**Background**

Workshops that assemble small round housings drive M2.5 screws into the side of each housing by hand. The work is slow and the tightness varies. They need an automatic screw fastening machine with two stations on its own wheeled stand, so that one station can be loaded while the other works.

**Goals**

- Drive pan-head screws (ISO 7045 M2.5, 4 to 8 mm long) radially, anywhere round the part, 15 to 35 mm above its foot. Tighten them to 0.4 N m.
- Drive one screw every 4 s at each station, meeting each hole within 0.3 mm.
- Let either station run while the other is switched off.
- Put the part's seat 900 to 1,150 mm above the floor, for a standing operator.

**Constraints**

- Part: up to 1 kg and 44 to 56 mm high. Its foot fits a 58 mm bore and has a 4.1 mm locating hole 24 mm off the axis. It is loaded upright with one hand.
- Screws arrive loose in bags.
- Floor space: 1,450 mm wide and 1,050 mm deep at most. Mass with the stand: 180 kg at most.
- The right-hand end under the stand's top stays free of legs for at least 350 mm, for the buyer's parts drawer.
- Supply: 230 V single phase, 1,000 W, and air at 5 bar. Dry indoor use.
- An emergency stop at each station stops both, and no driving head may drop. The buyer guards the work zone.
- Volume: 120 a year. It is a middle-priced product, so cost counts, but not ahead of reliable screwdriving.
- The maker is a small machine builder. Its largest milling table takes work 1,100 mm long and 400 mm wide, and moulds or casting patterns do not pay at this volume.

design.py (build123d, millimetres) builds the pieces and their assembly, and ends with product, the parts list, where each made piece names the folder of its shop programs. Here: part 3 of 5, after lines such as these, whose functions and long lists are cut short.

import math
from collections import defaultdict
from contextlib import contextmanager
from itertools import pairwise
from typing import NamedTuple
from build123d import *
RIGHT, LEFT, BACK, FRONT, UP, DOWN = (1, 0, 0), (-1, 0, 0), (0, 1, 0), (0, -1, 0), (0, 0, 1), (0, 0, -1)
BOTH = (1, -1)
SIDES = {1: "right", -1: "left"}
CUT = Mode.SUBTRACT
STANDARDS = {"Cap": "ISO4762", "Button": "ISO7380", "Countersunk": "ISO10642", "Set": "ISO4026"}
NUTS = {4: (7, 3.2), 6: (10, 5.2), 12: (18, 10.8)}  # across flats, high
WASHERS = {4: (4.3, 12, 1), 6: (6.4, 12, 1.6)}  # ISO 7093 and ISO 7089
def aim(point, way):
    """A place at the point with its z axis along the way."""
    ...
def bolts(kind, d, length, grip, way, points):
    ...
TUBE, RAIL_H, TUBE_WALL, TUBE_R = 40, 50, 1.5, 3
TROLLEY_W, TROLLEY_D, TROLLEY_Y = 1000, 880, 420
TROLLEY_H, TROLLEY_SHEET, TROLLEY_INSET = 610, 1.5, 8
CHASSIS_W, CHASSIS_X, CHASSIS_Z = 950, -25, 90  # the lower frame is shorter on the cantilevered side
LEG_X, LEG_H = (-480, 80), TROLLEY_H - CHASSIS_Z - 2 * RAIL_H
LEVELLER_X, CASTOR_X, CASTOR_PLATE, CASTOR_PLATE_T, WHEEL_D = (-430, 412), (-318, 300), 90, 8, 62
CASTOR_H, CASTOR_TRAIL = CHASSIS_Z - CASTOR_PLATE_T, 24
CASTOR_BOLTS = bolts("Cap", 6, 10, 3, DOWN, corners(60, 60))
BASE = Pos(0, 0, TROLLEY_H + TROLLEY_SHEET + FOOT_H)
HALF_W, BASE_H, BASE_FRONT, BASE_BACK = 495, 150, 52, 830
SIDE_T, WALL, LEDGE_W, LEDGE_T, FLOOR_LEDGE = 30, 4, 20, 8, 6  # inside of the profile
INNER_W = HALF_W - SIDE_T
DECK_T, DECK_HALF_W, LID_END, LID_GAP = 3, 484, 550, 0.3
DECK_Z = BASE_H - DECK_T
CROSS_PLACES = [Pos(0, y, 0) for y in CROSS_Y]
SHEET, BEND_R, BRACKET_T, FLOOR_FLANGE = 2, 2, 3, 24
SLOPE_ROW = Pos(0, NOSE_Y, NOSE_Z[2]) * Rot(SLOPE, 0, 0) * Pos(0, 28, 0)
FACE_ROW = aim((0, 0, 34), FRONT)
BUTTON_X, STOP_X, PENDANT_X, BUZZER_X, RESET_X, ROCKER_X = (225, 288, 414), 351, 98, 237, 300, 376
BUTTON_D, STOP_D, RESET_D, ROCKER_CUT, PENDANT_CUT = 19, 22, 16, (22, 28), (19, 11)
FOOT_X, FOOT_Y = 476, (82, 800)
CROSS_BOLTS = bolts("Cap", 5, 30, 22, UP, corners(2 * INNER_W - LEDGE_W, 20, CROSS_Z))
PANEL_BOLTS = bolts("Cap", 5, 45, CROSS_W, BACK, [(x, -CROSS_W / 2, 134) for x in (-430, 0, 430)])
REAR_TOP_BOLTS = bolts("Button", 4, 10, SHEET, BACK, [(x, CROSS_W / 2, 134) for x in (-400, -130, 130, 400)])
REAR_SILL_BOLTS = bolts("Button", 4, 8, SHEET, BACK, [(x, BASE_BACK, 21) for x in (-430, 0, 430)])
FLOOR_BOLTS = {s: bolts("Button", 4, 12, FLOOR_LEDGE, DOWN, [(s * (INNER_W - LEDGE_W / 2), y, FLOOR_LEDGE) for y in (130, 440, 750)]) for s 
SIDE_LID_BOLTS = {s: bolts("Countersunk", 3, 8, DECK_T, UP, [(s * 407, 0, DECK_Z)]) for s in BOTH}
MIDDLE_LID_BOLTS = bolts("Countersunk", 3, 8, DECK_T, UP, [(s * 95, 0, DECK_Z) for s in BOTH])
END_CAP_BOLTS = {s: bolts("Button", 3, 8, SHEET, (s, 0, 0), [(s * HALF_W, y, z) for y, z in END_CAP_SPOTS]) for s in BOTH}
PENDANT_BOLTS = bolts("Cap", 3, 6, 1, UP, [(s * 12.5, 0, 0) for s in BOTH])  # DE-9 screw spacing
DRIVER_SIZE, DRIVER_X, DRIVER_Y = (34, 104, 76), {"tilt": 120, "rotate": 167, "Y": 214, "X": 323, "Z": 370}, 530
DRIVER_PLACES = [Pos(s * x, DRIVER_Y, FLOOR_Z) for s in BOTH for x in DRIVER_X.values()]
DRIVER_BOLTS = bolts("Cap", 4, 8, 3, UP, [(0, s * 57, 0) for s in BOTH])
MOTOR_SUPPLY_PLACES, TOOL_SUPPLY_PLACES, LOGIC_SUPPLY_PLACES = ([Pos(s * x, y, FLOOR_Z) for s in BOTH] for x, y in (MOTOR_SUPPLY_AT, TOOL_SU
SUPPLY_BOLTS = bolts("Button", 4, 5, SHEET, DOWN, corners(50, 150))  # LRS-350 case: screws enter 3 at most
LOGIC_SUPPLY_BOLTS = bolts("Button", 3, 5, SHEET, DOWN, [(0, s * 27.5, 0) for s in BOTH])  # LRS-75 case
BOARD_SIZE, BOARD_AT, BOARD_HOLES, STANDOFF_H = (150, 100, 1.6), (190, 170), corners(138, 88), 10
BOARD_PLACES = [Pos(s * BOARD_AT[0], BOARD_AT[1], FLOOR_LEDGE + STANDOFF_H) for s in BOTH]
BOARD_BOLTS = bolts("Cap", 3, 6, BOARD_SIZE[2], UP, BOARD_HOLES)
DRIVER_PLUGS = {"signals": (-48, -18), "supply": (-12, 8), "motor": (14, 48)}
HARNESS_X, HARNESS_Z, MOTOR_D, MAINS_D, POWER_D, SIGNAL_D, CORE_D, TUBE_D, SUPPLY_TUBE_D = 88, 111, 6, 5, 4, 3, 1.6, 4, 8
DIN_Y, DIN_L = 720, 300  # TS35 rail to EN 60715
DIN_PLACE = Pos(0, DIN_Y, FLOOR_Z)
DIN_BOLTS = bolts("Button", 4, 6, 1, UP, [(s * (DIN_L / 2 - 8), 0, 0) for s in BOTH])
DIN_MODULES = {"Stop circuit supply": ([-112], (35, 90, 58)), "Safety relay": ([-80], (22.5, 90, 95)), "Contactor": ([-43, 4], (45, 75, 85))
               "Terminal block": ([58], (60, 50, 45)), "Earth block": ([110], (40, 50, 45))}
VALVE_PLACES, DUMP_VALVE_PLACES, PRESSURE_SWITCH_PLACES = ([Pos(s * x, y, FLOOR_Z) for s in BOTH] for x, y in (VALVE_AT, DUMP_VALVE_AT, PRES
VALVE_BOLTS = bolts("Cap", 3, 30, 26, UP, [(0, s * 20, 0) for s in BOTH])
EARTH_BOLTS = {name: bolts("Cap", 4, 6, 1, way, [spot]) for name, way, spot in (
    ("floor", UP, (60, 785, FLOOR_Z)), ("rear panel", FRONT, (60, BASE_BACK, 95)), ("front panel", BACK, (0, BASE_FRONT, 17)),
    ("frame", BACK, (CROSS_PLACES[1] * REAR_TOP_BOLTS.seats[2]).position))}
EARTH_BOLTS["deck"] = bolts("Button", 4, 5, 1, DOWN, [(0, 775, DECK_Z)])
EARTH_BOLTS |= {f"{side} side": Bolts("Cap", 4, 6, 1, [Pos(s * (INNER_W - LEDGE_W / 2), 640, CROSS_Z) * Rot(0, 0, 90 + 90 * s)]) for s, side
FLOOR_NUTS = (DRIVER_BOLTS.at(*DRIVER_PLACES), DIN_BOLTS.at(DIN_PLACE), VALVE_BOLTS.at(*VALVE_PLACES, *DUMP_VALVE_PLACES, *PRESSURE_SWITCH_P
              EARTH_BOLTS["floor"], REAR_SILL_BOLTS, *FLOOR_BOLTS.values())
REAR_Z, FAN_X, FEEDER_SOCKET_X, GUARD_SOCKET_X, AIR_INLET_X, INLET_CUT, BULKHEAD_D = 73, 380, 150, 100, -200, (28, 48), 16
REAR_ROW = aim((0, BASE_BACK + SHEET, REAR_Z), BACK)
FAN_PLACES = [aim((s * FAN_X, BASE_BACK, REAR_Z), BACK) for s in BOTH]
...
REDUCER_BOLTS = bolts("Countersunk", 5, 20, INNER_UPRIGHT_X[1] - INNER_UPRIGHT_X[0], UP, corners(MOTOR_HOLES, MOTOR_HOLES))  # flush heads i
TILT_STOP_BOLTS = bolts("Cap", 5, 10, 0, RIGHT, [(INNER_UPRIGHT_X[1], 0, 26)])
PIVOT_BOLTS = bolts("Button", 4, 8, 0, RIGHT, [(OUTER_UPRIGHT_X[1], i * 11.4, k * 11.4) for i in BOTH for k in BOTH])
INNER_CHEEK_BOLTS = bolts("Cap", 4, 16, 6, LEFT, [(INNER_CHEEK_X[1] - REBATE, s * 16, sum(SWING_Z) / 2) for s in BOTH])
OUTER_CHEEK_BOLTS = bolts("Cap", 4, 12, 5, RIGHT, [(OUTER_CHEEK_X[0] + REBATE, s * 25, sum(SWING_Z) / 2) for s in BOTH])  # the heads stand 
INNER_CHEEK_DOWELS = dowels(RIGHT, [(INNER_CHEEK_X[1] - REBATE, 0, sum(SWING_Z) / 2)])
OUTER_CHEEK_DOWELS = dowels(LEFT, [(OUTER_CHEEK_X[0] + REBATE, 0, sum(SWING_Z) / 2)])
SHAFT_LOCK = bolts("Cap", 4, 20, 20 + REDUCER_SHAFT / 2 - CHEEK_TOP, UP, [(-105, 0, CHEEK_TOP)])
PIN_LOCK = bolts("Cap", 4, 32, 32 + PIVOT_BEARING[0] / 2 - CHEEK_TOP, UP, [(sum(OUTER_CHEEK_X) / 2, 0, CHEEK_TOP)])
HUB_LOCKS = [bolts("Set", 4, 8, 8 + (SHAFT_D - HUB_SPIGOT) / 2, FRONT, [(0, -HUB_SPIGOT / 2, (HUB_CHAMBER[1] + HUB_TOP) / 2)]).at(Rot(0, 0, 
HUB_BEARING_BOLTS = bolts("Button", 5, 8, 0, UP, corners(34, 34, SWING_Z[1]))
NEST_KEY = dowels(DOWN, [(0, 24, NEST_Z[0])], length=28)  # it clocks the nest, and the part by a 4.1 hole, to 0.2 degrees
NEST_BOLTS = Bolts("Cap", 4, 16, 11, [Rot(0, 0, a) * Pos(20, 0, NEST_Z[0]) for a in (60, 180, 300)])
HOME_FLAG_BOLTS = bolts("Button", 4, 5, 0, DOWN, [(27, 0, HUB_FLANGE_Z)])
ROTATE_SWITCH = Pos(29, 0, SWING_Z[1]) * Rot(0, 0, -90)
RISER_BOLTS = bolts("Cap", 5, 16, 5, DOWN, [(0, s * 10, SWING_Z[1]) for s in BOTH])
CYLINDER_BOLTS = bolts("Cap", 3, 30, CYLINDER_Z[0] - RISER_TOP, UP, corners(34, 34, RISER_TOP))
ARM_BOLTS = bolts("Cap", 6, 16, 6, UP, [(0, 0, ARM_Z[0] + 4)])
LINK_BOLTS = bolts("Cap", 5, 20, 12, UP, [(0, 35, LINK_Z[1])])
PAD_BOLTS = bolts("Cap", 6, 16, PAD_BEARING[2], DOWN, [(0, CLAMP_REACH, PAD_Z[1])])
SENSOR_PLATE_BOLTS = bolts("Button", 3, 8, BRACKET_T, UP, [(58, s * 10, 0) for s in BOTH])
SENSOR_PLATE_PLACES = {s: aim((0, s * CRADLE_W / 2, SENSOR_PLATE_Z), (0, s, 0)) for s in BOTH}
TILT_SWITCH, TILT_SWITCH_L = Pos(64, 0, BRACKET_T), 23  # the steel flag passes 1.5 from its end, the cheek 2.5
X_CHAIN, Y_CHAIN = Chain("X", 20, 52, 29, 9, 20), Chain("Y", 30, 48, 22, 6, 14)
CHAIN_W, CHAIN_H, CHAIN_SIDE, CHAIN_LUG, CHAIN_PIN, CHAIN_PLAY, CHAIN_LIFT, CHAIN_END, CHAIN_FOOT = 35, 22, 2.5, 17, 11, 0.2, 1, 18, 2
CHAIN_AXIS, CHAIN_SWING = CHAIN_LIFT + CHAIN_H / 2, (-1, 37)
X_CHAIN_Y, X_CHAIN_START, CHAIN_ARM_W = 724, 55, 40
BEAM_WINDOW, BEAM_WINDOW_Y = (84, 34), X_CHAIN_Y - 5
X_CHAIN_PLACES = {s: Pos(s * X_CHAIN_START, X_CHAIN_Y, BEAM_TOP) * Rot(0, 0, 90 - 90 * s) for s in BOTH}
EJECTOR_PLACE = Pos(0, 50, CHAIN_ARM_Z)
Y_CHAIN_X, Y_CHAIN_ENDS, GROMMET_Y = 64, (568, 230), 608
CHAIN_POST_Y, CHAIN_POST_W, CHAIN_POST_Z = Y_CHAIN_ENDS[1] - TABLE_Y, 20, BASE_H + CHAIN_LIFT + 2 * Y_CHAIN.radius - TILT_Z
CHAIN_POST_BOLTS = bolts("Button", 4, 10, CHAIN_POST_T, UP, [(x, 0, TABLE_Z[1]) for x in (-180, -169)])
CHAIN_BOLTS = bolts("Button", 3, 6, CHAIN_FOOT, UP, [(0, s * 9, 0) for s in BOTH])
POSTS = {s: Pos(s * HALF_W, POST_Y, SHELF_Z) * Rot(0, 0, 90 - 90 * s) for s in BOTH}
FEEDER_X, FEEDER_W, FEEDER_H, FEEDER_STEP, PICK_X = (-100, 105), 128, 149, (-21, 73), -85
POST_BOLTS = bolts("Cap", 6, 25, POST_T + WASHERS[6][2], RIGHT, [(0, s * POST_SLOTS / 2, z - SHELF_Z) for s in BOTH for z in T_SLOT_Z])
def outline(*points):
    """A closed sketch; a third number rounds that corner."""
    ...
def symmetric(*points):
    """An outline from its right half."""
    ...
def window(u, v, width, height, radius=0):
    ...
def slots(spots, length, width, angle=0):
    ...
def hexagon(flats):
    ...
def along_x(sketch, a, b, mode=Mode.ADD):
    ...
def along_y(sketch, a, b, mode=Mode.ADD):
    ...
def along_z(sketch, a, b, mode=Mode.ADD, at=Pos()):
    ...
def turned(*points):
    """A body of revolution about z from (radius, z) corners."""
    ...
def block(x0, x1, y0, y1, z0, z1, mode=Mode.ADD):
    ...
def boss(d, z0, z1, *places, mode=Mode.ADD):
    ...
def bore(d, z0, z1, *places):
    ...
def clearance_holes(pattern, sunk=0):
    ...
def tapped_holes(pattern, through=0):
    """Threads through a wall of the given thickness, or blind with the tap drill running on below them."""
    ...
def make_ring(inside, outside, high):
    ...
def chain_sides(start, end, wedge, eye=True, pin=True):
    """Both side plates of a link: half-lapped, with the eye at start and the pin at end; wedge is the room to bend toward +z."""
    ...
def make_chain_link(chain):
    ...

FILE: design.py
def make_chain_tail(chain):
    link = make_chain_link(chain)
    with BuildPart() as tail:
        chain_sides(-10, CHAIN_END, 0, eye=False)
        block(-10, 10, -CHAIN_W / 2, CHAIN_W / 2, -CHAIN_AXIS, CHAIN_FOOT - CHAIN_AXIS)
        for x in (CHAIN_END + k * chain.pitch for k in range(chain.still)):
            add(Pos(x, 0, 0) * link)
            boss(CHAIN_PIN + 1, CHAIN_W / 2 - 2, CHAIN_W / 2 - 0.5, *[aim((x, 0, 0), (0, s, 0)) for s in BOTH])
        clearance_holes(CHAIN_BOLTS.at(Pos(0, 0, -CHAIN_AXIS)))
    return tail.part


def make_moving_chain_bracket():
    with BuildPart() as bracket:
        chain_sides(0, CHAIN_END + 10, 0, pin=False)
        block(CHAIN_END - 10, CHAIN_END + 10, -CHAIN_W / 2, CHAIN_W / 2, CHAIN_H / 2 - CHAIN_FOOT, CHAIN_H / 2)
        clearance_holes(CHAIN_BOLTS.at(aim((CHAIN_END, 0, CHAIN_H / 2), DOWN)))
    return bracket.part


# ================================================================ screwdrivers, clamps and air
def make_screwdriver_body():
    with BuildPart() as body:
        for z, width, depth in ((COLLAR_Z[1], 35.2, 35), (148, 36.2, 36), (160, 47, 37), (205, 48, 37), (220, 38, 33), (DRIVER_TOP, 24.2, 24)):
            with BuildSketch(Plane.XY.offset(z)):
                Ellipse(width / 2, depth / 2)
        loft(ruled=True)
        along_x(window(0, 185, 12, 40, 3), -25, 0)  # reversing slide
        bore(4.5, 13, 20, *[aim((s * x, 0, z), FRONT) for s in BOTH for x, z in ((9, 82), (11, 180))])  # wells of the case screws
    return body.part


def make_screwdriver_plug():
    with BuildPart() as plug:
        turned((0, DRIVER_TOP), (7.5, DRIVER_TOP), (7.5, DRIVER_TOP + 6), (6, DRIVER_TOP + 6), (4.5, DRIVER_TOP + BOOT_H), (0, DRIVER_TOP + BOOT_H))
    return plug.part


def make_screwdriver_nose():
    with BuildPart() as nose:
        turned((5.05, 26), (10, 26), (11, 27), (11, 38), (12, 38), (12, SEAT_Z[1]), (NECK_D / 2, SEAT_Z[1]), (NECK_D / 2, COLLAR_Z[1]), (5.05, COLLAR_Z[1]))
        bore(2.5, 26, 35, *PolarLocations(11.4, 12).locations)  # flutes of the torque nut
    return nose.part


def make_screwdriver_spindle():
    """Quick-change chuck with a necked bit, whose point stands 2 proud of the sleeve when that is pushed right back."""
    tip = TIP_Z + BIT_SETBACK
    with BuildPart() as spindle:
        turned((0, tip), (BIT_D / 2, tip + 3), (BIT_D / 2, tip + BIT_NECK), (BIT_SHANK / 2, tip + BIT_NECK + 2), (BIT_SHANK / 2, 16), (5, 16), (5, 60), (0, 60))
    return spindle.part


def make_elbow_fitting():
    with BuildPart() as elbow:
        boss(5, -3.5, 0)
        along_z(hexagon(8), 0, 3)
        boss(7, 3, 12)
        boss(9, -4, 14, aim((0, 0, 9), BACK))
        bore(2.5, -3.5, 9)
        bore(4, 0, 14, aim((0, 0, 9), BACK))
    return elbow.part


def make_speed_controller():
    with BuildPart() as throttle:
        add(make_elbow_fitting())
        boss(7, 12, 15)
        along_z(hexagon(7), 15, 17)  # lock nut
        boss(3, 17, 21)
        boss(5.5, 21, 25)  # needle
    return throttle.part


def make_cable_tie():
    with BuildPart() as tie:
        along_z(slots([(0, 0)], 11.5, 8), -1.25, 1.25)
        block(5, 9, -2, 2, -2, 2)
        along_z(slots([(0, 0)], 9.5, 6), -2, 2, CUT)
    return tie.part


def make_clamp_cylinder():
    with BuildPart() as cylinder:
        along_z(window(0, 0, RISER_W, RISER_W, 1), RISER_TOP, CYLINDER_Z[0])
        turned((0, CYLINDER_Z[0]), (19, CYLINDER_Z[0]), (19, CYLINDER_Z[1], 1.5), (0, CYLINDER_Z[1]))
        bore(CLAMP_ROD_D + 0.1, CYLINDER_FLOOR, CYLINDER_Z[1])
        bore(CYLINDER_BORE, CYLINDER_FLOOR, PISTON_Z[1])
        clearance_holes(CYLINDER_BOLTS)
        bore(5, -5, 0, *CYLINDER_PORTS)
        bore(3, -2, 0, *[aim((0, s * RISER_W / 2, RISER_TOP + 5), (0, s, 0)) for s in BOTH])  # guide pin screws
    return cylinder.part


def make_clamp_cam(hand):
    """The post inside the rod. Its slot turns the rod's cross pin during the swing stroke, and then narrows and runs straight"""
    steps, twisted, straight, knee = 10, CAM_PIN_D + 0.6, CAM_PIN_D + 0.2, CAM_PIN_Z - SWING_STROKE
    with BuildPart() as cam:
        boss(CAM_D, CYLINDER_FLOOR, CAM_PIN_Z)
        for share in (k / steps for k in range(steps + 1)):
            with BuildSketch(Plane.XY.offset(CAM_PIN_Z - share * SWING_STROKE)):
                Rectangle(CLAMP_ROD_D, twisted, rotation=-hand * share * CLAMP_SWING)
        loft(mode=CUT)
        along_y(symmetric((straight / 2, CYLINDER_FLOOR + 0.8), (straight / 2, knee - 2), (twisted / 2, knee)), -CAM_D, CAM_D, CUT)
    return cam.part


def make_clamp_rod():
    end = CYLINDER_FLOOR + CLAMP_STROKE
    with BuildPart() as rod:
        boss(CLAMP_ROD_D, end, ARM_Z[0] + 4)
        bore(CLAMP_ROD_D, PISTON_Z[0] - 0.05, PISTON_Z[1] + 0.05)
        boss(PISTON_SEAT - 0.05, end, CYLINDER_Z[1])
        bore(CAM_D + 0.2, end, CAM_PIN_Z + CLAMP_STROKE + 1)
        boss(CAM_PIN_D, -PISTON_SEAT / 2, PISTON_SEAT / 2, aim((0, 0, CAM_PIN_Z), RIGHT))
        for s in BOTH:
            block(-8, 8, s * 5.95, s * 9, ARM_Z[0] - 1, ARM_Z[0] + 4, CUT)
        tapped_holes(ARM_BOLTS)
    return rod.part


def make_knob():
    with BuildPart() as knob:
        turned((0, 0), (7, 0, 1), (7, 13, 2), (0, 13))
    return knob.part


def make_knob_stud():
    with BuildPart() as stud:
        boss(PIN_LOCK.d, -PIN_LOCK.length, 0)
    return stud.part


def make_vacuum_filter():
    with BuildPart() as cartridge:
        turned((TUBE_D / 2, 0), (FILTER_D / 2, 0, 2), (FILTER_D / 2, FILTER_L, 2), (TUBE_D / 2, FILTER_L))
    return cartridge.part


def make_tube_union():
    half = [(TUBE_D / 2, 0), (4.5, 0), (4.5, 1), (3.2, 1), (3.2, 2), (4.5, 2)]
    with BuildPart() as union:
        turned(*[(r, z - UNION_L / 2) for r, z in half], *[(r, UNION_L / 2 - z) for r, z in reversed(half)])
    return union.part


def make_valve():
    with BuildPart() as valve:
        block(-9, 9, -30, 30, 0, VALVE_BOLTS.grip)
        block(-8, 8, 30, 44, 2, 24)
        clearance_holes(VALVE_BOLTS)
    return valve.part


def make_pressure_switch():
    with BuildPart() as switch:
        add(make_case(18, 50, VALVE_BOLTS.grip))
        clearance_holes(VALVE_BOLTS)
    return switch.part


def make_regulator():
    axis = Pos(REGULATOR_AXIS)
    with BuildPart() as regulator:
        block(-11, 11, 0, 2, -10, 96)
        along_z(window(*REGULATOR_AXIS[:2], 40, 44, 5), -24, 20)
        boss(36, 20, 38, axis)
        boss(30, 38, 68, axis)
        boss(30, 20, 40, aim(REGULATOR_AXIS, LEFT))  # inlet coupling
        boss(14, 22, 40, aim(REGULATOR_AXIS, BACK))  # outlet
        bore(SUPPLY_TUBE_D, 24, 40, *[aim(REGULATOR_AXIS, way) for way in (LEFT, BACK)])
        bore(30, -24, -16, axis)
        clearance_holes(REGULATOR_BOLTS)
    return regulator.part


def make_regulator_bowl():
    with BuildPart() as bowl:
        turned((0, -95), (2.5, -95), (2.5, -84), (6, -84), (6, -76), (16, -72, 6), (17, -24), (15, -24), (15, -18), (13, -18), (13, -68), (0, -72))
    return bowl.part


# ================================================================ feeders
FEEDER_SCREWS = [(-9, 140), (82, 140), (-15, 80), (-50, 66), (-93, 42), (-55, 20), (98, 26), (80, 12)]


def feeder_outline():
    (nose, back), (step, deck) = FEEDER_X, FEEDER_STEP
    return outline((nose, 0), (back, 0), (back, FEEDER_H, 9), (step, FEEDER_H, 9), (step, deck), (nose, deck))


def make_feeder_body():
    half, (step, deck) = FEEDER_W / 2, FEEDER_STEP
    with BuildPart() as feeder:
        along_y(feeder_outline(), 2 - half, half - 2)
        block(10, 70, 4 - half, half - 4, FEEDER_H - 2, FEEDER_H, CUT)
        block(14, 66, 8 - half, half - 8, deck, FEEDER_H, CUT)  # hopper
        boss(6, -half - 0.1, half + 0.1, *[aim((x, 0, z), BACK) for x, z in FEEDER_SCREWS])
        boss(36, deck, deck + 5, Pos(PICK_X + 16, 0, 0))  # separating disc
        bore(2.7, deck, deck + 5, *[Pos(PICK_X + 16, 0, 0) * spot for spot in PolarLocations(16, 4).locations])
        for s in BOTH:
            block(PICK_X + 35, step, s * 1.4, s * 5, deck, deck + 8)  # track
            block(step - 16, step, s * 10, s * 30, deck, deck + 17)
        block(step - 1, step, 15, 55, 108, 140)  # counter
        block(FEEDER_X[0], FEEDER_X[0] + 6, -13, 13, deck - 28, deck - 2, CUT)  # window under the pick point
        boss(10, deck - 28, deck - 2, Pos(FEEDER_X[0] + 7, 0, 0))
        boss(14, FEEDER_H, FEEDER_H + 3, Pos(85, -30, 0))
        boss(11, 0, 14, aim((FEEDER_X[1], -40, 30), RIGHT))  # plug
    return feeder.part


def make_feeder_side():
    with BuildPart() as plate:
        along_y(feeder_outline(), 0, 2)
        along_y(slots([(x, z) for x in (16, 27, 38, 60, 71, 82) for z in (26, 38, 50, 72, 84, 96)], 7, 3), 0, 2, CUT)
        bore(6, 0, 2, *[aim((x, 0, z), BACK) for x, z in FEEDER_SCREWS])
        along_y(window(36, FEEDER_H, 28, 12, 2), 0, 2, CUT)  # finger notch at the lid
    return plate.part


def make_case(width, depth, height):
    with BuildPart() as case:
        along_z(window(0, 0, width, depth, 1), 0, height)
    return case.part


# ================================================================ electrics
def make_stepper_driver():
    width, depth, height = DRIVER_SIZE
    with BuildPart() as driver:
        add(make_case(*DRIVER_SIZE))
        block(-width / 2, width / 2, -62, 62, 0, DRIVER_BOLTS.grip)
        with Locations(*[(width / 2, y, height / 2 + 4) for y in range(-40, 41, 10)]):
            Box(12, 5, height - 8, mode=CUT)  # heat sink
        for y0, y1 in DRIVER_PLUGS.values():
            block(-6, 6, y0, y1, height, height + 8)
        clearance_holes(DRIVER_BOLTS)
    return driver.part


def make_supply(width, depth, height, screws):
    with BuildPart() as supply:
        add(make_case(width, depth, height))
        block(4 - width / 2, width / 2 - 4, depth / 2 - 12, depth / 2, height - 10, height, CUT)  # terminal strip
        tapped_holes(screws)
    return supply.part


def make_earth_lug():
    with BuildPart() as lug:
        add(make_ring(4.3, 9, 1))
        block(3, 19, -2.5, 2.5, 0, 1)
        block(9, 19, -2.5, 2.5, 1, 4)
    return lug.part


def make_din_rail():
    with BuildPart() as rail:
        along_x(symmetric((13.5, 0), (13.5, 6.5), (17.5, 6.5), (17.5, 7.5), (12.5, 7.5), (12.5, 1)), -DIN_L / 2, DIN_L / 2)
        clearance_holes(DIN_BOLTS)
    return rail.part


def make_din_module(width, depth, height):
    with BuildPart() as module:
        along_x(symmetric((17.5, 7.5), (17.5, 6.5), (15.5, 6.5), (15.5, 4), (depth / 2, 4), (depth / 2, height - 15), (depth / 2 - 12, height - 15), (depth / 2 - 12, height)),
                -width / 2, width / 2)
    return module.part


def make_fan():
    with BuildPart() as fan:
        along_z(window(0, 0, 80, 80, 4), -25, 0)
        bore(76, -25, 0)
        boss(32, -23, -2)
        with Locations(*[Rot(0, 0, a) * Pos(26.5, 0, -12.5) * Rot(35, 0, 0) for a in range(0, 360, 72)]):
            Box(24, 14, 1.5)
        tapped_holes(FAN_BOLTS)
    return fan.part


def make_panel_fitting(d, bezel, high, depth):
    """A round fitting with a threaded barrel, held by a nut behind the panel."""
    with BuildPart() as fitting:
        turned((0, -depth), (d / 2 - 2, -depth), (d / 2 - 2, -14), (d / 2, -14), (d / 2, 0), (bezel / 2, 0), (bezel / 2 - 1, high), (d / 2 - 1.5, high),
               (d / 2 - 1.5, high - 1), (d / 2 - 2, high - 1), (d / 2 - 2, high + 0.3), (0, high + 0.3))
    return fitting.part


def make_stop_button():
    with BuildPart() as button:
        turned((0, -38), (9, -38), (9, -14), (STOP_D / 2, -14), (STOP_D / 2, 2), (14, 2), (14, 9), (9, 9), (9, 14), (16, 14), (16, 25, 5), (0, 27))
    return button.part


def make_stop_collar():
    with BuildPart() as collar:
        turned((STOP_D / 2 + 0.15, 0), (27, 0), (27, 3), (21.5, 4), (20, 19), (18, 19), (18, 2), (STOP_D / 2 + 0.15, 2))
        block(-11, 11, -27, 27, 8, 19, CUT)
    return collar.part


def make_snap_in(width, height, wall):
    """A rectangular switch or inlet with a sprung barb at each end."""
    with BuildPart() as unit:
        along_z(window(0, 0, width + 3, height + 3, 1), 0, 2)
        along_z(window(0, 0, width - 0.2, height - 0.2, 2), -22, 0)
        for s in BOTH:
            along_x(outline((s * (height / 2 - 0.1), -wall), (s * (height / 2 + 0.5), -wall), (s * (height / 2 - 0.1), -wall - 6)), -4, 4)
            block(-width / 2, width / 2, s * (height / 2 - 1.3), s * (height / 2 - 2.5), -18, 0, CUT)
        block(3 - width / 2, width / 2 - 3, 3 - height / 2, height / 2 - 3, 0, 2, CUT)
    return unit.part


def make_mains_inlet():
    with BuildPart() as inlet:
        add(make_snap_in(*INLET_CUT, SHEET))
        along_z(window(0, -12, 24.5, 16.5, 2), -15, 2, CUT)  # C14 socket
        block(-10, 10, -2, 6, 0, 2)  # fuse drawer
        along_y(outline((-8, 0), (8, 0), (8, 5), (0, 3), (-8, 2.5)), 8, 19)  # main switch
    return inlet.part


def make_rocker():
    width, height = ROCKER_CUT[0] / 2 - 3, ROCKER_CUT[1] / 2 - 3
    with BuildPart() as rocker:
        along_x(outline((-height, 0), (height, 0), (height, 6.5), (0, 3.5), (-height, 3)), -width, width)
    return rocker.part


def make_pendant_socket():
    with BuildPart() as socket:
        along_z(window(0, 0, 31, 12.6, 1), 0, 1)
        along_z(window(0, 0, 18, 10, 2), -10, 0)
        clearance_holes(PENDANT_BOLTS)
    return socket.part


def make_pendant_insert():
    with BuildPart() as insert:
        along_z(symmetric((7, -4, 2), (8.4, 4, 2)), 1, 7)
        bore(1.1, 2, 7, *[Pos(1.385 * k, 1.42 if k % 2 == 0 else -1.42, 0) for k in range(-4, 5)])
    return insert.part


# ================================================================ assembly, in the order of work
PLACES, BODIES, SCREWS, LINKS, ROLLING = defaultdict(list), defaultdict(list, frame=[]), {}, {}, {}
JOINS, JOINTS, STOPS, COUPLES, FOLLOWERS, DRIVES, TOOLS, SPRINGS, LOOPS, CABLES, FLOWS, ORDER = ([] for _ in range(12))
BENCHES = [ORDER]


def point(frame, spot=(0, 0, 0)):
    return [round(v, 3) for v in (frame * Pos(*spot)).position]


def heading(frame, way=UP):
    return [round(v, 5) for v in (frame * Pos(*way)).position - frame.position]


def last(name):
    return f"{name}-{len(PLACES[name])}"


def copy(name, place, body="frame"):
    PLACES[name].append(place)
    BODIES[body].append(last(name))
    return last(name)


def step(copies, way, travel=60):
    BENCHES[-1].append({"put": list(copies), "from": list(way), "travel": travel})
    return copies


def put(name, place, way, body="frame", travel=60):
    """One copy, which comes from the given way of its own frame."""
    return step([copy(name, place, body)], heading(place, way), travel)[0]


def fasten(pattern, frame, body="frame"):
    """Screws in the axes, heads and cradles go in with medium-strength thread lock."""
    name = f"{pattern.kind} screw M{pattern.d}x{pattern.length}"
    SCREWS[name] = {"bought": f"{STANDARDS[pattern.kind]} M{pattern.d}x{pattern.length}", "finish": "nickel"}
    heads = [frame * place * Pos(0, 0, pattern.grip) for place in pattern.seats]
    return step([copy(name, head, body) for head in heads], heading(heads[0]), pattern.length + 2)


def press_in(pattern, frame, host, body="frame"):
    places = [frame * place * Pos(0, 0, pattern.grip - pattern.length) for place in pattern.seats]
    pins = step([copy(f"Dowel {pattern.d}x{pattern.length}", place, body) for place in places], heading(places[0], DOWN), pattern.grip + 2)
    JOINS.extend([pin, host, "press"] for pin in pins)


@contextmanager
def bench(name, way, travel):
    """A group that is built aside and then fitted as one."""
    BENCHES.append([])
    yield
    steps = BENCHES.pop()
    ORDER.append({"group": name, "steps": steps})
    step([f"@{name}"], way, travel)


def joint(name, kind, on, moves, frame, way=UP, **more):
    JOINTS.append({"name": name, "type": kind, "on": on, "moves": moves, "at": point(frame), "axis": heading(frame, way), **more})


def fit_motor(place, body, rotor_body, name="Stepper motor", rotor="Stepper rotor"):
    unit = step([copy(name, place, body), copy(rotor, place, rotor_body)], heading(place, DOWN), 100)
    fasten(MOTOR_BOLTS, place, body)
    return unit


def fit_bearing(name, place, outer_body, inner_body):
    return step([copy(f"{name} outer ring", place, outer_body), copy(f"{name} inner ring", place, inner_body)], heading(place), 40)


def fit_switch(place, body, name="Home switch"):
    put(name, place, UP, body)
    fasten(SWITCH_BOLTS, place, body)


def clinch(pattern, sheet):
    places = [BASE * place * aim((0, 0, -SHEET), DOWN) for place in pattern.seats]
    nuts = step([copy(f"Clinch nut M{pattern.d}", place) for place in places], heading(places[0]), 10)
    JOINS.extend([nut, sheet, "press"] for nut in nuts)


def fit_earth(name):
    put("Earth lug", BASE * EARTH_BOLTS[name].seats[0], UP, travel=10)
    fasten(EARTH_BOLTS[name], BASE)


def fit_in_panel(name, d, place, wall):
    put(name, place, UP)
    put(f"Panel nut M{d}", place * Pos(0, 0, -wall - 3), DOWN, travel=32)


def link_angles(chain, ahead):
    """How far each link turns from the one before, with the moving end this far ahead of the fixed one. The pins lie on two straights and a half circle."""
    arc = math.pi * chain.radius
    bend = (chain.links * chain.pitch - arc + ahead) / 2

    def track(run):
        turn = min(max(run - bend, 0), arc) / chain.radius
        return min(run, bend) + chain.radius * math.sin(turn) - max(run - bend - arc, 0), chain.radius * (1 - math.cos(turn))

    for _ in range(4):
        run, pins = 0, [(0, 0)]
        while len(pins) <= chain.links:
            for _ in range(5):
                run += chain.pitch - math.dist(track(run), pins[-1])
            pins.append(track(run))
        bend += (ahead - pins[-1][0]) / 2
    slopes = [0] + [math.degrees(math.atan2(b[1] - a[1], b[0] - a[0])) for a, b in pairwise(pins)]
    return [b - a for a, b in pairwise(slopes)]


def fit_chain(axis, chain, frame, body, ahead, way):
    """A drag chain from the frame to the body; way is 1 if the axis runs toward the bend."""
    drawn, place = link_angles(chain, ahead), frame * Pos(0, 0, CHAIN_AXIS)
    owners = ["frame"] * (chain.still + 1) + [f"{axis} link {k}" for k in range(chain.still + 1, chain.links - 1)] + [body]
    pins = {k: f"{axis} pin {k}" for k in range(chain.still + 1, chain.links) if k != chain.closing}
    put(f"{chain.name} chain tail", place, UP)
    fasten(CHAIN_BOLTS, frame)
    LINKS[axis], place = [], place * Pos(CHAIN_END + chain.still * chain.pitch, 0, 0)
    for k in range(chain.still, chain.links):
        place *= Rot(0, -drawn[k], 0)
        BENCHES[-1].append({"put": [copy(f"{chain.name} chain link", place, owners[k])], "in_place": "opened"})  # its eyes spring over the pins
        if k in pins:
            sense = 1 if k < chain.closing else -1
            joint(pins[k], "hinge", *owners[k - 1:k + 1][::sense], place, (0, -sense, 0), range=[round(end - drawn[k], 1) for end in CHAIN_SWING], limp=True)
        elif k == chain.closing:
            LOOPS.append({"between": owners[k - 1:k + 1], "at": point(place), "axis": heading(place, FRONT)})
        LINKS[axis].append((owners[k], place * Pos(chain.pitch / 2, 0, 0)))
        place *= Pos(chain.pitch, 0, 0)
    BENCHES[-1].append({"put": [copy("Moving chain bracket", place, body)], "in_place": "opened"})
    fasten(CHAIN_BOLTS, place * aim((CHAIN_END, 0, CHAIN_H / 2), DOWN), body)
    ROLLING[axis] = lambda at: {pins[k]: round(angle - drawn[k], 3) for k, angle in enumerate(link_angles(chain, ahead + way * at)) if k in pins}


def build_trolley():
    """MIG welded on a jig, and powder coated as one."""
    ends = {s: TROLLEY_Y + s * (TROLLEY_D - TUBE) / 2 for s in BOTH}

    def mitred_frame(name, x, width, z):
        rails = step([copy(name, Pos(x, ends[s], z) * Rot(90 - 90 * s, 0, 0)) for s in BOTH], UP)
        sides = step([copy("Side rail", Pos(x + s * (width - TUBE) / 2, TROLLEY_Y, z) * Rot(0, 0, -90 * s)) for s in BOTH], UP)
        JOINS.extend([rail, side, "weld"] for rail in rails for side in sides)
        return dict(zip(BOTH, rails))

    castors = {s: [Pos(x, TROLLEY_Y + s * (TROLLEY_D - CASTOR_PLATE) / 2, CASTOR_H) for x in CASTOR_X] for s in BOTH}
    bottom, legs = mitred_frame("Bottom rail", CHASSIS_X, CHASSIS_W, CHASSIS_Z + RAIL_H / 2), {}
    for s in BOTH:
        plates = step([copy("Castor plate", place) for place in castors[s]], DOWN)
        nuts = step([copy("Weld nut M12", Pos(x, ends[s], CHASSIS_Z - NUTS[12][1])) for x in LEVELLER_X], DOWN)
        legs[s] = step([copy("Trolley leg", Pos(x, ends[s], CHASSIS_Z + RAIL_H + LEG_H / 2) * Rot(0, 90, 0)) for x in LEG_X], UP)
        JOINS.extend([bottom[s], other, "weld"] for other in plates + nuts + legs[s])
    top = mitred_frame("Top rail", 0, TROLLEY_W, TROLLEY_H - RAIL_H / 2)
    middle = put("Middle rail", Pos(LEG_X[1], TROLLEY_Y, TROLLEY_H - RAIL_H / 2) * Rot(0, 0, 90), UP)
    sheet = put("Trolley top", Pos(0, TROLLEY_Y, TROLLEY_H), UP)
    for s in BOTH:
        JOINS.extend([top[s], other, "weld"] for other in (*legs[s], middle, sheet))
        for place in castors[s]:
            step([copy("Castor fork", place), copy("Castor wheel", place * aim((0, -CASTOR_TRAIL, WHEEL_D / 2 - CASTOR_H), RIGHT))], DOWN)
            fasten(CASTOR_BOLTS, place)
        for x in LEVELLER_X:
            put("Nut M12", Pos(x, ends[s], CHASSIS_Z - 2 * NUTS[12][1]), DOWN)
            step([copy(name, Pos(x, ends[s], 0)) for name in ("Leveller stud", "Leveller pad")], DOWN, 130)


def build_electrics():
    """Mounted and wired on the bench. The leads from the axes are plugged in from above, before the lids go on."""
    floor = put("Floor", BASE, UP)
    posts = step([copy("Standoff", BASE * place * Pos(0, 0, -STANDOFF_H)) for place in BOARD_BOLTS.at(*BOARD_PLACES).seats], DOWN)
    JOINS.extend([post, floor, "press"] for post in posts)
    for pattern in FLOOR_NUTS:
        clinch(pattern, floor)
    rail = put("DIN rail", BASE * DIN_PLACE, UP)
    fasten(DIN_BOLTS, BASE * DIN_PLACE)
    for name, (spots, _) in DIN_MODULES.items():
        JOINS.extend([put(name, BASE * DIN_PLACE * Pos(x, 0, 0), RIGHT, travel=DIN_L), rail, "clamp"] for x in spots)
    for name, places, pattern in (("Controller board", BOARD_PLACES, BOARD_BOLTS), ("Motor supply", MOTOR_SUPPLY_PLACES, SUPPLY_BOLTS),
                                  ("Screwdriver supply", TOOL_SUPPLY_PLACES, SUPPLY_BOLTS), ("Logic supply", LOGIC_SUPPLY_PLACES, LOGIC_SUPPLY_BOLTS),
                                  ("Clamp valve", VALVE_PLACES, VALVE_BOLTS), ("Dump valve", DUMP_VALVE_PLACES, VALVE_BOLTS),
                                  ("Pressure switch", PRESSURE_SWITCH_PLACES, VALVE_BOLTS), ("Stepper driver", DRIVER_PLACES, DRIVER_BOLTS)):
        step([copy(name, BASE * place) for place in places], UP)
        fasten(pattern.at(*places), BASE)
    fit_earth("floor")

def close_base():
    with bench("rear panel", BACK, 60):
        rear = put("Rear panel", BASE, BACK)
        clinch(EARTH_BOLTS["rear panel"], rear)
        fit_earth("rear panel")
        step([copy("Fan", BASE * place) for place in FAN_PLACES], FRONT)
        fasten(FAN_BOLTS.at(*FAN_PLACES), BASE)
        JOINS.append([put("Mains inlet", BASE * REAR_ROW, UP), rear, "snap"])
        for name, x in (("Feeder socket", FEEDER_SOCKET_X), ("Feeder socket", -FEEDER_SOCKET_X),
                        ("Guard socket", GUARD_SOCKET_X), ("Guard socket", -GUARD_SOCKET_X), ("Air bulkhead", AIR_INLET_X)):
            fit_in_panel(name, BULKHEAD_D, BASE * Pos(x, 0, 0) * REAR_ROW, SHEET)
    fasten(REAR_SILL_BOLTS, BASE)
    fasten(REAR_TOP_BOLTS, BASE * CROSS_PLACES[-1])
    for s in BOTH:  # each side lid slides in from behind, under the table, and drops into place
        place = BASE * CROSS_PLACES[1] * Rot(0, 0, 90 - 90 * s) * CROSS_PLACES[1].inverse()
        BENCHES[-1].append({"put": [copy("Side lid", place)], "path": [[0, 0, DECK_T + 1], [0, BASE_BACK, 0]]})
        fasten(SIDE_LID_BOLTS[s].at(*CROSS_PLACES), BASE)
    BENCHES[-1].append({"put": [copy("Middle lid", BASE)], "path": [[0, 0, DECK_T + 1], [0, -LID_END, 0]]})
    fasten(MIDDLE_LID_BOLTS.at(*CROSS_PLACES[:2]), BASE)


def build_controls():
    front = put("Front panel", BASE, UP)
    fit_earth("front panel")
    for s in BOTH:
        slope, face = ([BASE * Pos(s * x, 0, 0) * row for x in spots] for row, spots in
                       ((SLOPE_ROW, (STOP_X, *BUTTON_X)), (FACE_ROW, (BUZZER_X, RESET_X, ROCKER_X, PENDANT_X))))
        put("Stop collar", slope[0], UP)
        fit_in_panel("Emergency stop button", STOP_D, slope[0], WALL)
        for place in slope[1:]:
            fit_in_panel("Push button", BUTTON_D, place, WALL)
        fit_in_panel("Buzzer", BUTTON_D, face[0], WALL)
        fit_in_panel("Reset button", RESET_D, face[1], WALL)
        JOINS.append([step([copy("Mains switch", face[2]), copy("Mains switch rocker", face[2])], FRONT)[0], front, "snap"])
        step([copy("Pendant socket", face[3]), copy("Pendant socket insert", face[3])], FRONT)
        fasten(PENDANT_BOLTS, face[3])
        put("End cap", BASE * Pos(s * (HALF_W + SHEET / 2) - SHEET / 2, 0, 0), (s, 0, 0))
        fasten(END_CAP_BOLTS[s], BASE)


def build_base():
    """Clamped in a jig of the beam's length while its screws are tightened. The T-nuts are set to a gauge, and their spring balls keep them there."""
    with bench("electrics", UP, 60):
        build_electrics()
    for s, side in SIDES.items():
        profile = put(f"{side.title()} side profile", BASE, (s, 0, 0))
        fasten(FLOOR_BOLTS[s], BASE)
        fit_earth(f"{side} side")
        press_in(COLUMN_DOWELS[s], BASE, profile)
        put("Duct grommet", BASE * aim((s * (INNER_W + WALL), DUCT_Y, DUCT_Z[0]), (-s, 0, 0)), UP)
        for y in FOOT_Y:
            foot = step([copy(name, BASE * Pos(s * FOOT_X, y, 0)) for name in ("Base foot", "Base foot pad")], DOWN)
            JOINS.append([foot[1], "Trolley top-1", "rests"])
        seats = POST_BOLTS.at(POSTS[s]).seats + COLUMN_BOLTS[s].seats
        step([copy("T-nut", BASE * place) for place in seats], BACK, 420)
    step([copy("Cross member", BASE * place) for place in CROSS_PLACES], UP)
    fasten(CROSS_BOLTS.at(*CROSS_PLACES), BASE)
    fit_earth("frame")
    with bench("controls", FRONT, 60):
        build_controls()
    fasten(PANEL_BOLTS, BASE * CROSS_PLACES[0])
    with bench("deck", UP, 60):
        put("Deck", BASE, UP)
        fit_earth("deck")
        step([copy("Deck grommet", BASE * Pos(s * Y_CHAIN_X, GROMMET_Y, DECK_Z) * Rot(0, 0, 90 - 90 * s)) for s in BOTH], UP)


def build_belt_drive(name, axis, frame):
    """Motor, pulley, idler and home switch of one belt axis; gives the copies that the carriage works with."""
    rotor, idler, at_motor, at_idler = f"{name} rotor", f"{name} idler", frame * Pos(0, axis.motor, 0), frame * Pos(0, axis.idler, 0)
    flange = at_motor * Pos(0, 0, -WEB_T)
    with bench(f"{name} motor", heading(frame, DOWN), 100):  # the pulley passes through the motor's seat
        motor = step([copy("Stepper motor", flange), copy("Stepper rotor", flange, rotor)], heading(frame, DOWN))
        pulley = put("Pulley", at_motor, UP, rotor)
        for lock in PULLEY_LOCKS:
            fasten(lock, at_motor, rotor)
    fasten(MOTOR_BOLTS, flange)
    put("Idler washer", at_idler * Pos(0, 0, -TROUGH_H), UP)
    wheel = step([copy("Idler", at_idler, idler), copy("Idler sleeve", at_idler * Pos(0, 0, IDLER_WASHER[2] - TROUGH_H))], heading(frame))[0]
    put("Idler nut", at_idler * Pos(0, 0, -WEB_T), DOWN)
    fasten(bolts("Button", 5, 30, BELT_W + 3, UP, [(0, 0, 0)]), at_idler)
    fit_switch(frame * axis.switch, "frame")
    joint(rotor, "hinge", "frame", rotor, at_motor)
    joint(idler, "hinge", "frame", idler, at_idler)
    DRIVES.append({"joint": name, "by": motor, "rated": 120, "peak": 200, "speed": 600})  # 1.2 and 2 N m on a pitch radius of 9.55
    return pulley, wheel


def fit_carriage(name, letter, frame, place, body, pulley, wheel, flag):
    with bench(f"{name} carriage", heading(frame), 80):
        carriage = put(f"{letter} carriage", place, UP, body)
        clamp = put("Belt clamp", place, DOWN, body)
        fasten(BELT_CLAMP_BOLTS, place, body)
        fasten(flag, place, body)
    belt = copy(f"{letter} belt", frame)
    BENCHES[-1].append({"put": [belt], "in_place": "threaded"})
    COUPLES.append({"follows": f"{name} rotor", "drive": name, "ratio": 360 / (PULLEY_TEETH * BELT_PITCH), "between": [pulley, clamp], "belt": belt})
    COUPLES.append({"follows": f"{name} idler", "drive": f"{name} rotor", "between": [wheel, pulley], "belt": belt})
    return carriage


def build_y_module(s, side):
    frame, name, body = BASE * MODULES[s], f"{side} Y", f"{side} table"
    place = frame * Pos(0, TABLE_Y, 0)
    with bench(f"{name} module", UP, 100):
        put("Y bed", frame, UP)
        put("Lead grommet", frame * Pos(*Y_LEAD_HOLE, -WEB_T - DECK_T), UP)
        step([copy("Y rail", frame * rail) for rail in Y_RAILS], UP)
        fasten(rail_bolts(MGN15, Y_RAIL_HOLES).at(*Y_RAILS), frame)
        step([copy("MGN15H block", place * spot, body) for spot in Y_BLOCKS], FRONT, 200)
        pulley, wheel = build_belt_drive(name, Y_AXIS, frame)
        carriage = fit_carriage(name, "Y", frame, place, body, pulley, wheel, Y_FLAG_BOLTS)
        fasten(block_bolts(MGN15, 8).at(*Y_BLOCKS), place, body)
        for at, pair in zip((0, Y_TRAVEL), Y_STOPS):
            for k, spot in enumerate(pair, 1):
                with bench(f"{name} stop {k} at {at}", UP, 40):
                    put("Y stop block", frame * spot, UP)
                    STOPS.append({"joint": name, "at": at, "between": [carriage, put("End buffer", frame * spot * Y_BUMPER, UP)]})
                fasten(Y_STOP_BOLTS, frame * spot)
    fasten(BED_BOLTS.at(*CROSS_PLACES), frame)
    for end in END_PLATE_PLACES:
        put("Y end plate", frame * end, FRONT)
        fasten(BED_END_BOLTS, frame * end)
    put("Y cover", frame, UP)
    for end in END_PLATE_PLACES:
        fasten(COVER_END_BOLTS, frame * end)
    joint(name, "slide", "frame", body, place, BACK, range=[0, Y_TRAVEL])


def build_beam():
    """Gives the two carriages."""
    middle, places, carriages = BASE * BEAM_FRAMES[1], {s: BASE * BEAM_FRAMES[s] * Pos(0, HEAD_X[s], 0) for s in BOTH}, {}
    put("Beam", BASE, UP)
    put("Beam grommet", BASE * Pos(0, BEAM_WINDOW_Y, BEAM_TOP - WALL), UP)
    step([copy("X rail", middle * rail) for rail in X_RAILS], FRONT)
    fasten(rail_bolts(MGN15, X_RAIL_HOLES).at(*X_RAILS), middle)
    put("X stop block", middle, UP)
    fasten(X_STOP_BOLTS, middle)
    for s, side in SIDES.items():
        frame, name, body, travel = BASE * BEAM_FRAMES[s], f"{side} X", f"{side} head", [x - HEAD_X[s] for x in X_RANGE]
        buffers = step([copy("End buffer", frame * spot) for spot in X_BUMPERS], (s, 0, 0), 10)
        step([copy("MGN15H block", places[s] * rail, body) for rail in X_RAILS], (s, 0, 0), HALF_W)
        put("Lead grommet", BASE * aim((s * X_LEAD_HOLE[0], BEAM_SEAT_Y + WEB_T, X_LEAD_HOLE[1]), FRONT), UP)
        pulley, wheel = build_belt_drive(name, X_AXES[s], frame)
        carriages[s] = fit_carriage(name, "X", frame, places[s], body, pulley, wheel, X_FLAG_BOLTS[s])
        fasten(block_bolts(MGN15, 12).at(*X_RAILS), places[s], body)
        joint(name, "slide", "frame", body, places[s], BACK, range=travel)
        STOPS.extend({"joint": name, "at": travel[0], "between": [carriages[s], buffer]} for buffer in buffers)
    return carriages


def fit_column(s, carriage):
    side = SIDES[s]
    with bench(f"{side} column", (s, 0, 0), 60):
        put(f"{side.title()} column", BASE, UP)
        buffers = step([copy("Column buffer", BASE * spot) for spot in COLUMN_BUMPERS[s]], (-s, 0, 0))
        put("Column cap", BASE * COLUMN_CAP_PLACES[s], UP)
        fasten(COLUMN_CAP_BOLTS, BASE * COLUMN_CAP_PLACES[s])
    fasten(BEAM_BOLTS[s], BASE)
    STOPS.extend({"joint": f"{side} X", "at": X_RANGE[1] - HEAD_X[s], "between": [carriage, buffer]} for buffer in buffers)


def build_gantry():
    """Each column goes on its dowels from the side; the left one brings the beam, which is propped until the right one is on."""
    with bench("gantry", LEFT, 30):
        carriages = build_beam()
        fit_column(-1, carriages[-1])
    fasten(COLUMN_BOLTS[-1], BASE)
    fit_column(1, carriages[1])
    fasten(COLUMN_BOLTS[1], BASE)
    put("Beam cover", BASE, FRONT)
    for s in BOTH:
        fasten(X_COVER_BOLTS[s], BASE)
    put("Beam rear cover", BASE, BACK)
    fasten(BEAM_COVER_BOLTS, BASE)


def build_z_slide(s, side, head, slide):
    name, fixed, moving, rotor = f"{side} Z", f"{side} head", f"{side} slide", f"{side} Z rotor"
    axis = head * SCREW_AXIS
    back = put("Z back plate", head, BACK, fixed)
    for pattern in (FOOT_PLATE_DOWELS, THRUST_BLOCK_DOWELS, MOTOR_PLATE_DOWELS, Z_RAIL_DOWELS):
        press_in(pattern, head, back, fixed)
    put("Z rail", head * Z_RAIL, UP, fixed)
    fasten(rail_bolts(MGN12, Z_RAIL_HOLES), head * Z_RAIL, fixed)
    for place in Z_BLOCKS:
        put("MGN12C block", slide * place, BACK, moving, 90)
    fit_switch(head * Z_SWITCH, fixed)
    with bench(f"{name} screw", FRONT, 80):
        carrier = put("Z nut block", slide, UP, moving)
        put("Z home flag", slide * Z_FLAG_PLACE, UP, moving)
        fasten(Z_FLAG_BOLTS, slide * Z_FLAG_PLACE, moving)
        screw, nut = step([copy("Ball screw", axis, rotor), copy("Ball nut", slide * SCREW_AXIS, moving)], UP, 160)
        fasten(BALL_NUT_BOLTS, slide * SCREW_AXIS, moving)
        with bench(f"{name} thrust bearing", UP, 60):
            put("Z bearing block", head, UP, fixed)
            fit_bearing("Thrust bearing", axis * Pos(0, 0, THRUST_BLOCK_Z[1] - THRUST_BEARING[2]), fixed, rotor)
            put("Z bearing cap", head, UP, fixed)
            fasten(THRUST_CAP_BOLTS, head, fixed)
        put("Bearing lock nut", axis * Pos(0, 0, THRUST_BLOCK_Z[1]), UP, rotor)
        inner = fit_bearing("Foot bearing", axis * aim((0, 0, FOOT_PLATE_Z[1]), DOWN), fixed, rotor)[1]
        put("Z foot plate", head, DOWN, fixed)
    fasten(THRUST_BLOCK_BOLTS, head, fixed)
    fasten(FOOT_PLATE_BOLTS, head, fixed)
    fasten(block_bolts(MGN12, 30).at(*Z_BLOCKS), slide, moving)
    put("Nut M4", head * Pos(*DEPTH_STOP, FOOT_PLATE_Z[0] - NUTS[4][1]), DOWN, fixed)
    cushion = head * Pos(*DEPTH_STOP, EAR_Z - Z_TRAVEL - DEPTH_BUFFER[0])
    fasten(bolts("Cap", 4, 45, 45, DOWN, [(0, 0, DEPTH_BUFFER[1])]), cushion, fixed)
    stop = put("Depth buffer", cushion, UP, fixed, 10)
    coupling = put("Coupling", axis * Pos(0, 0, COUPLING_Z[0]), UP, rotor)
    with bench(f"{name} motor plate", FRONT, 70):
        put("Z motor plate", head, UP, fixed)
        buffer = put("End buffer", head * Z_BUFFER, UP, fixed)
    fasten(MOTOR_PLATE_BOLTS, head, fixed)
    motor = fit_motor(axis * Pos(0, 0, MOTOR_PLATE_Z[1]) * Rot(0, 0, 90) * Rot(180, 0, 0), fixed, rotor, "Z motor", "Z motor rotor")
    with bench(f"{name} slide plate", FRONT, 60):
        plate = put("Z slide plate", slide, FRONT, moving)
        press_in(FLOAT_END_PIN, slide, plate, moving)
        put("Float stop", slide, FRONT, moving)
        fasten(FLOAT_STOP_BOLTS, slide, moving)
    fasten(SLIDE_BOLTS, slide, moving)
    JOINS.extend([[inner, screw, "press"], [coupling, screw, "clamp"], [coupling, motor[1], "clamp"]])
    travel = [HEAD_DROP[s] - Z_TRAVEL, HEAD_DROP[s]]
    joint(name, "slide", fixed, moving, slide * Pos(Z_RAIL_X, 0, NUT_BLOCK_Z[1]), range=travel)
    joint(rotor, "hinge", fixed, rotor, axis * Pos(0, 0, THRUST_BLOCK_Z[1]))
    COUPLES.append({"follows": rotor, "drive": name, "ratio": -360 / SCREW_LEAD, "between": [screw, nut], "unit": True})
    STOPS.extend([{"joint": name, "at": travel[0], "between": [plate, stop]}, {"joint": name, "at": travel[1], "between": [carrier, buffer]}])
    DRIVES.append({"joint": name, "by": motor, "rated": 250, "peak": 500, "speed": 300, "brake": True})  # 0.45 and 0.9 N m on a lead of 10


def build_screwdriver(side, slide):
    """The driver floats on a short rail; a spring on a long screw pulls it down onto its stop."""
    (carrier, body, spindle, sleeve), axis = (f"{side} {name}" for name in ("slide", "float", "spindle", "sleeve")), slide * Pos(0, BIT_Y, 0)
    collar = axis * Pos(0, 0, SLEEVE_COLLAR_Z[1])
    put("Float rail", slide * FLOAT_RAIL, UP, carrier)
    fasten(rail_bolts(MGN12, 3), slide * FLOAT_RAIL, carrier)
    put("MGN12H block", slide * FLOAT_BLOCK, BACK, body, 55)
    with bench(f"{side} driver mount", FRONT, 60):
        plate = put("Float plate", slide, BACK, body)
        for pattern in (COLLAR_DOWELS, HANGER_DOWELS):
            press_in(pattern, slide, plate, body)
        for name, pattern in (("Screwdriver seat", SEAT_BOLTS), ("Screwdriver clamp", COLLAR_BOLTS), ("Nozzle hanger", HANGER_BOLTS)):
            put(name, slide, FRONT, body)
            fasten(pattern, slide, body)
        with bench(f"{side} nozzle", DOWN, 30):
            nozzle = put("Nozzle", axis, DOWN, body)
            tube = put("Suction sleeve", axis, UP, sleeve)
            coil = put("Sleeve spring", collar, UP, body)
            guide = put("Bit guide", axis, UP, body)
            put("O-ring", axis * Pos(0, 0, NOZZLE_TOP + GUIDE_FLANGE - SEAL_DEPTH + 0.5), UP, body)
            for k, port in zip(BOTH, NOZZLE_PORTS):
                put("Elbow fitting", axis * port * Rot(0, 0, ELBOW_TURN[k]), UP, body)
        fasten(NOZZLE_LOCK, slide, body)
    fasten(block_bolts(MGN12H, 8), slide * FLOAT_BLOCK, body)
    seat = slide * Pos(*SPRING_AT, FLOAT_STOP_Z[0] - SPRING_FITTED)
    spring = put("Float spring", seat, DOWN, carrier)
    put("Washer M4", seat * Pos(0, 0, -WASHERS[4][2]), DOWN, body)
    fasten(SPRING_BOLTS, slide, body)
    *_, nose, bit = step([*[copy(f"Screwdriver {name}", axis, body) for name in ("body", "plug", "nose")], copy("Screwdriver spindle", axis, spindle)], UP, 150)
    fasten(PINCH_BOLTS, slide, body)
    JOINS.append([last("Screwdriver clamp"), nose, "clamp"])
    joint(body, "slide", carrier, body, slide * FLOAT_BLOCK, BACK, range=[0, FLOAT_TRAVEL], holds_by="load")
    joint(spindle, "hinge", body, spindle, axis * Pos(0, 0, SEAT_Z[1]), DOWN)
    STOPS.extend([{"joint": body, "at": 0, "between": [plate, last("Float stop")]}, {"joint": body, "at": FLOAT_TRAVEL, "between": [plate, last("Dowel 8x24")]}])
    SPRINGS.append({"copy": spring, "from": [body, point(seat)], "to": [carrier, point(seat, (0, 0, SPRING_FITTED))]})
    joint(sleeve, "slide", body, sleeve, axis * Pos(0, 0, NOZZLE_END + 4), range=[0, SLEEVE_TRAVEL], holds_by="load")
    STOPS.extend([{"joint": sleeve, "at": 0, "between": [tube, nozzle]}, {"joint": sleeve, "at": SLEEVE_TRAVEL, "between": [tube, guide]}])
    SPRINGS.append({"copy": coil, "from": [sleeve, point(collar)], "to": [body, point(collar, (0, 0, SLEEVE_SPRING_FITTED))]})
    DRIVES.append({"joint": spindle, "by": [nose, bit], "rated": 1.0, "peak": 1.6, "speed": 6000})  # idle speed; 4.1 and 6.6 A at 0.24 N m an ampere, until the clutch trips
    TOOLS.append({"on": tube, "at": point(axis, (0, 0, TIP_Z)), "payload_kg": 0.01})  # it lifts one screw
    FLOWS.append({"of": "air", "bar": -0.7, "in": point(axis, (1.5, 0, TIP_Z + 0.8)), "out": point(axis * NOZZLE_PORTS[1], (0, 0, 2))})


def filter_place(s):
    return Plane(origin=ARCHES[s][-1], z_dir=Vector(ARCH_FOOT[s]) - Vector(ARCHES[s][-1])).location * Pos(0, 0, 8)


def build_head(s, side):
    head, body = BASE * Pos(s * HEAD_X[s], HEAD_Y, HEAD_Z), f"{side} head"
    slide = head * Pos(0, 0, -HEAD_DROP[s])
    with bench(f"{side} Z slide", FRONT, 80):
        build_z_slide(s, side, head, slide)
    fasten(HEAD_BOLTS, head, body)
    build_screwdriver(side, slide)
    put("Chain arm", head, BACK, body)
    fasten(CHAIN_ARM_BOLTS, head, body)
    put("Vacuum ejector", head * EJECTOR_PLACE, UP, body)
    fasten(VALVE_BOLTS, head * EJECTOR_PLACE, body)
    fit_chain(f"{side} X", X_CHAIN, BASE * X_CHAIN_PLACES[s], body, HEAD_X[s] - X_CHAIN_START, 1)
    with bench(f"{side} head cover", UP, 330):  # TIG welded along the corners
        hood = put("Head cover", head, UP, body)
        for name, k in (("Outer cover side", s), ("Inner cover side", -s)):
            JOINS.append([put(name, head * Pos(k * (HOOD_INSIDE + HOOD_T / 2) - HOOD_T / 2, 0, 0), (k, 0, 0), body), hood, "weld"])
        put("Hose grommet", head * aim((-s * HOOD_INSIDE, *HOSE_HOLE), (-s, 0, 0)), UP, body)
    for k in BOTH:
        fasten(HOOD_BOLTS[k], head, body)
    step([copy("Vacuum filter", head * filter_place(s), body)], UP)  # it hangs in the suction tube and sinks with it
    _, spot, way = droop(*ARCHES[s], frame=head)[0]
    step([copy("Tube union", Plane(origin=spot, z_dir=way).location, body)], UP)
    BENCHES[-1].append({"put": [copy("Cable tie", slide * Pos(spot), f"{side} float") for spot in TIES], "in_place": "tied"})


def build_swing_frame(s, side, frame):
    body, nest, piston, clamp, pad = (f"{side} {name}" for name in ("swing frame", "nest", "piston", "clamp", "pad"))
    plate = put("Swing plate", frame, UP, body)
    for pattern in (INNER_CHEEK_DOWELS, OUTER_CHEEK_DOWELS):
        press_in(pattern, frame, plate, body)
    inner = fit_bearing("Hub bearing", frame * Pos(0, 0, SWING_Z[1] - HUB_BEARING[2]), body, nest)[1]
    fasten(HUB_BEARING_BOLTS, frame, body)
    fit_switch(frame * ROTATE_SWITCH, body)
    rotor = frame * Rot(0, 0, 90 + 90 * s)
    with bench(f"{side} hub", UP, 40):  # pressed in while the inner ring is backed through the motor's seat
        hub = put("Nest hub", rotor, UP, nest)
        press_in(NEST_KEY, rotor, hub, nest)
        fasten(HOME_FLAG_BOLTS, rotor, nest)
        with bench(f"{side} hub coupling", DOWN, 50):
            stub = put(f"Dowel {SHAFT_D}x{STUB_L}", rotor * Pos(0, 0, HUB_TOP - STUB_L), UP, nest)
            coupling = put("Coupling", rotor * Pos(0, 0, HUB_COUPLING_Z), DOWN, nest)
        for lock in HUB_LOCKS:
            fasten(lock, rotor, nest)
    motor = fit_motor(rotor * Pos(0, 0, SWING_Z[0]), body, nest)
    cup = put("Nest", rotor, UP, nest)
    fasten(NEST_BOLTS, rotor, nest)
    put("Inner cheek", frame, LEFT, body)
    fasten(INNER_CHEEK_BOLTS, frame, body)
    put("Outer cheek", frame, RIGHT, body)
    fasten(OUTER_CHEEK_BOLTS, frame, body)
    axis = frame * CLAMP_AXIS
    arm = axis * Rot(0, 0, 90 - 90 * s)
    put("Clamp riser", axis, UP, body)
    fasten(RISER_BOLTS, axis, body)
    *cylinder, rod, cam = step([copy("Clamp cylinder", axis, body), copy("Clamp piston", axis * Pos(0, 0, PISTON_Z[0]), piston),
                                copy("Clamp piston rod", arm, clamp), copy(f"{side.title()} clamp cam", arm, body)], UP)
    fasten(CYLINDER_BOLTS, axis, body)
    for port in CYLINDER_PORTS:
        put("Speed controller", axis * port * Rot(0, 0, -90 * s), UP, body, 10)
    with bench(f"{side} clamp arm", UP, 30):
        put("Clamp arm", arm, UP, clamp)
        put("Clamp link", arm, DOWN, clamp)
        fasten(LINK_BOLTS, arm, clamp)
        with bench(f"{side} clamp pad", DOWN, 30):
            disc = put("Clamp pad", arm * Pos(0, CLAMP_REACH, 0), UP, pad)
            race = fit_bearing("Pad bearing", arm * Pos(0, CLAMP_REACH, PAD_Z[1] - PAD_BEARING[2]), pad, clamp)[0]
        fasten(PAD_BOLTS, arm, clamp)
    fasten(ARM_BOLTS, arm, clamp)
    JOINS.extend([[inner, hub, "press"], [coupling, stub, "clamp"], [coupling, motor[1], "clamp"], [race, disc, "glue"]])
    joint(f"{side} rotate", "hinge", body, nest, frame, range=[-180, 180])  # the controller's limits; it has no stop
    joint(clamp, "slide", body, piston, axis * Pos(0, 0, PISTON_Z[1]), DOWN, range=[0, CLAMP_STROKE])
    joint(f"{clamp} swing", "hinge", piston, clamp, axis * Pos(0, 0, PISTON_Z[1]), (0, 0, -s), range=[0, CLAMP_SWING])
    FOLLOWERS.append({"joint": f"{clamp} swing", "between": [rod, cam], "pushed": True})
    STOPS.extend([{"joint": clamp, "at": 0, "between": cylinder[::-1]}, {"joint": clamp, "at": CLAMP_STROKE, "between": [rod, cylinder[0]]}])
    joint(pad, "hinge", clamp, pad, arm * Pos(0, CLAMP_REACH, PAD_Z[1]))
    DRIVES.append({"joint": f"{side} rotate", "by": motor, "rated": 1.2, "peak": 2, "speed": 360})
    DRIVES.append({"joint": clamp, "by": cylinder, "rated": 300, "peak": 420, "speed": 30})  # at 5 and 7 bar, throttled
    TOOLS.append({"on": cup, "at": point(frame, (0, 0, NEST_Z[1] - NEST_POCKET[1])), "payload_kg": 1})

def build_cradle(s, side):
    frame, table, swing, rotor = BASE * CRADLES[s], f"{side} table", f"{side} swing frame", f"{side} tilt rotor"
    reducer = frame * REDUCER_PLACE
    joint(f"{side} tilt", "hinge", table, swing, frame, (s, 0, 0), range=[-TILT_RANGE, TILT_RANGE])
    joint(rotor, "hinge", table, rotor, reducer * Pos(0, 0, -REDUCER_L), (0, 0, s))
    with bench(f"{side} table", UP, 30):
        put("Inner upright", frame, UP, table)
        fasten(TILT_STOP_BOLTS, frame, table)
        *_, shaft, sun = step([copy("Reducer housing", reducer, table), copy("Reducer ring gear", reducer * Pos(0, 0, -43), table),
                               copy("Reducer output shaft", reducer, swing), copy("Reducer sun shaft", reducer, rotor)], heading(reducer, DOWN))
        fasten(REDUCER_BOLTS, reducer, table)
        motor = fit_motor(reducer * Pos(0, 0, -REDUCER_L), table, rotor)
        with bench(f"{side} table plate", DOWN, 30):
            plate = put("Table", frame, UP, table)
            for pattern in (INNER_UPRIGHT_DOWELS, OUTER_UPRIGHT_DOWELS):
                press_in(pattern, frame, plate, table)
        fasten(INNER_UPRIGHT_BOLTS, frame, table)
    fasten(TABLE_BOLTS, BASE * MODULES[s] * Pos(0, TABLE_Y, 0), table)
    with bench(swing, (s, 0, 0), 30):
        build_swing_frame(s, side, frame)
    fasten(SHAFT_LOCK, frame, swing)
    with bench(f"{side} outer upright", (s, 0, 0), 30):
        put("Outer upright", frame, RIGHT, table)
        with bench(f"{side} pivot", (s, 0, 0), 30):  # pressed together with the pin's collar on the anvil; the collar passes through the upright
            pin = put("Pivot pin", frame * aim((0, 0, 0), RIGHT), UP, swing)
            inner = fit_bearing("Pivot bearing", frame * aim((OUTER_UPRIGHT_X[1] - PIVOT_BEARING[2], 0, 0), RIGHT), table, swing)[1]
        fasten(PIVOT_BOLTS, frame, table)
        put("Sensor plate", frame * SENSOR_PLATE_PLACES[s], UP, table)
        fasten(SENSOR_PLATE_BOLTS, frame * SENSOR_PLATE_PLACES[s], table)
        fit_switch(frame * SENSOR_PLATE_PLACES[s] * TILT_SWITCH, table, "Tilt home switch")
    fasten(OUTER_UPRIGHT_BOLTS, frame, table)
    step([copy(name, frame * PIN_LOCK.seats[0] * Pos(0, 0, PIN_LOCK.grip), swing) for name in ("Knob stud", "Knob")], UP)  # locks the pin, which slid into the cheek
    put("Chain post", frame * Pos(0, s * CHAIN_POST_Y, 0), UP, table)
    fasten(CHAIN_POST_BOLTS, frame * Pos(0, s * CHAIN_POST_Y, 0), table)
    JOINS.extend([[inner, pin, "press"], [sun, motor[1], "clamp"]])
    COUPLES.append({"follows": rotor, "drive": f"{side} tilt", "ratio": TILT_RATIO, "between": [sun, shaft], "unit": True})
    DRIVES.append({"joint": f"{side} tilt", "by": motor, "rated": 6, "peak": 12, "speed": 180})  # the driver's current is set to what the reducer bears
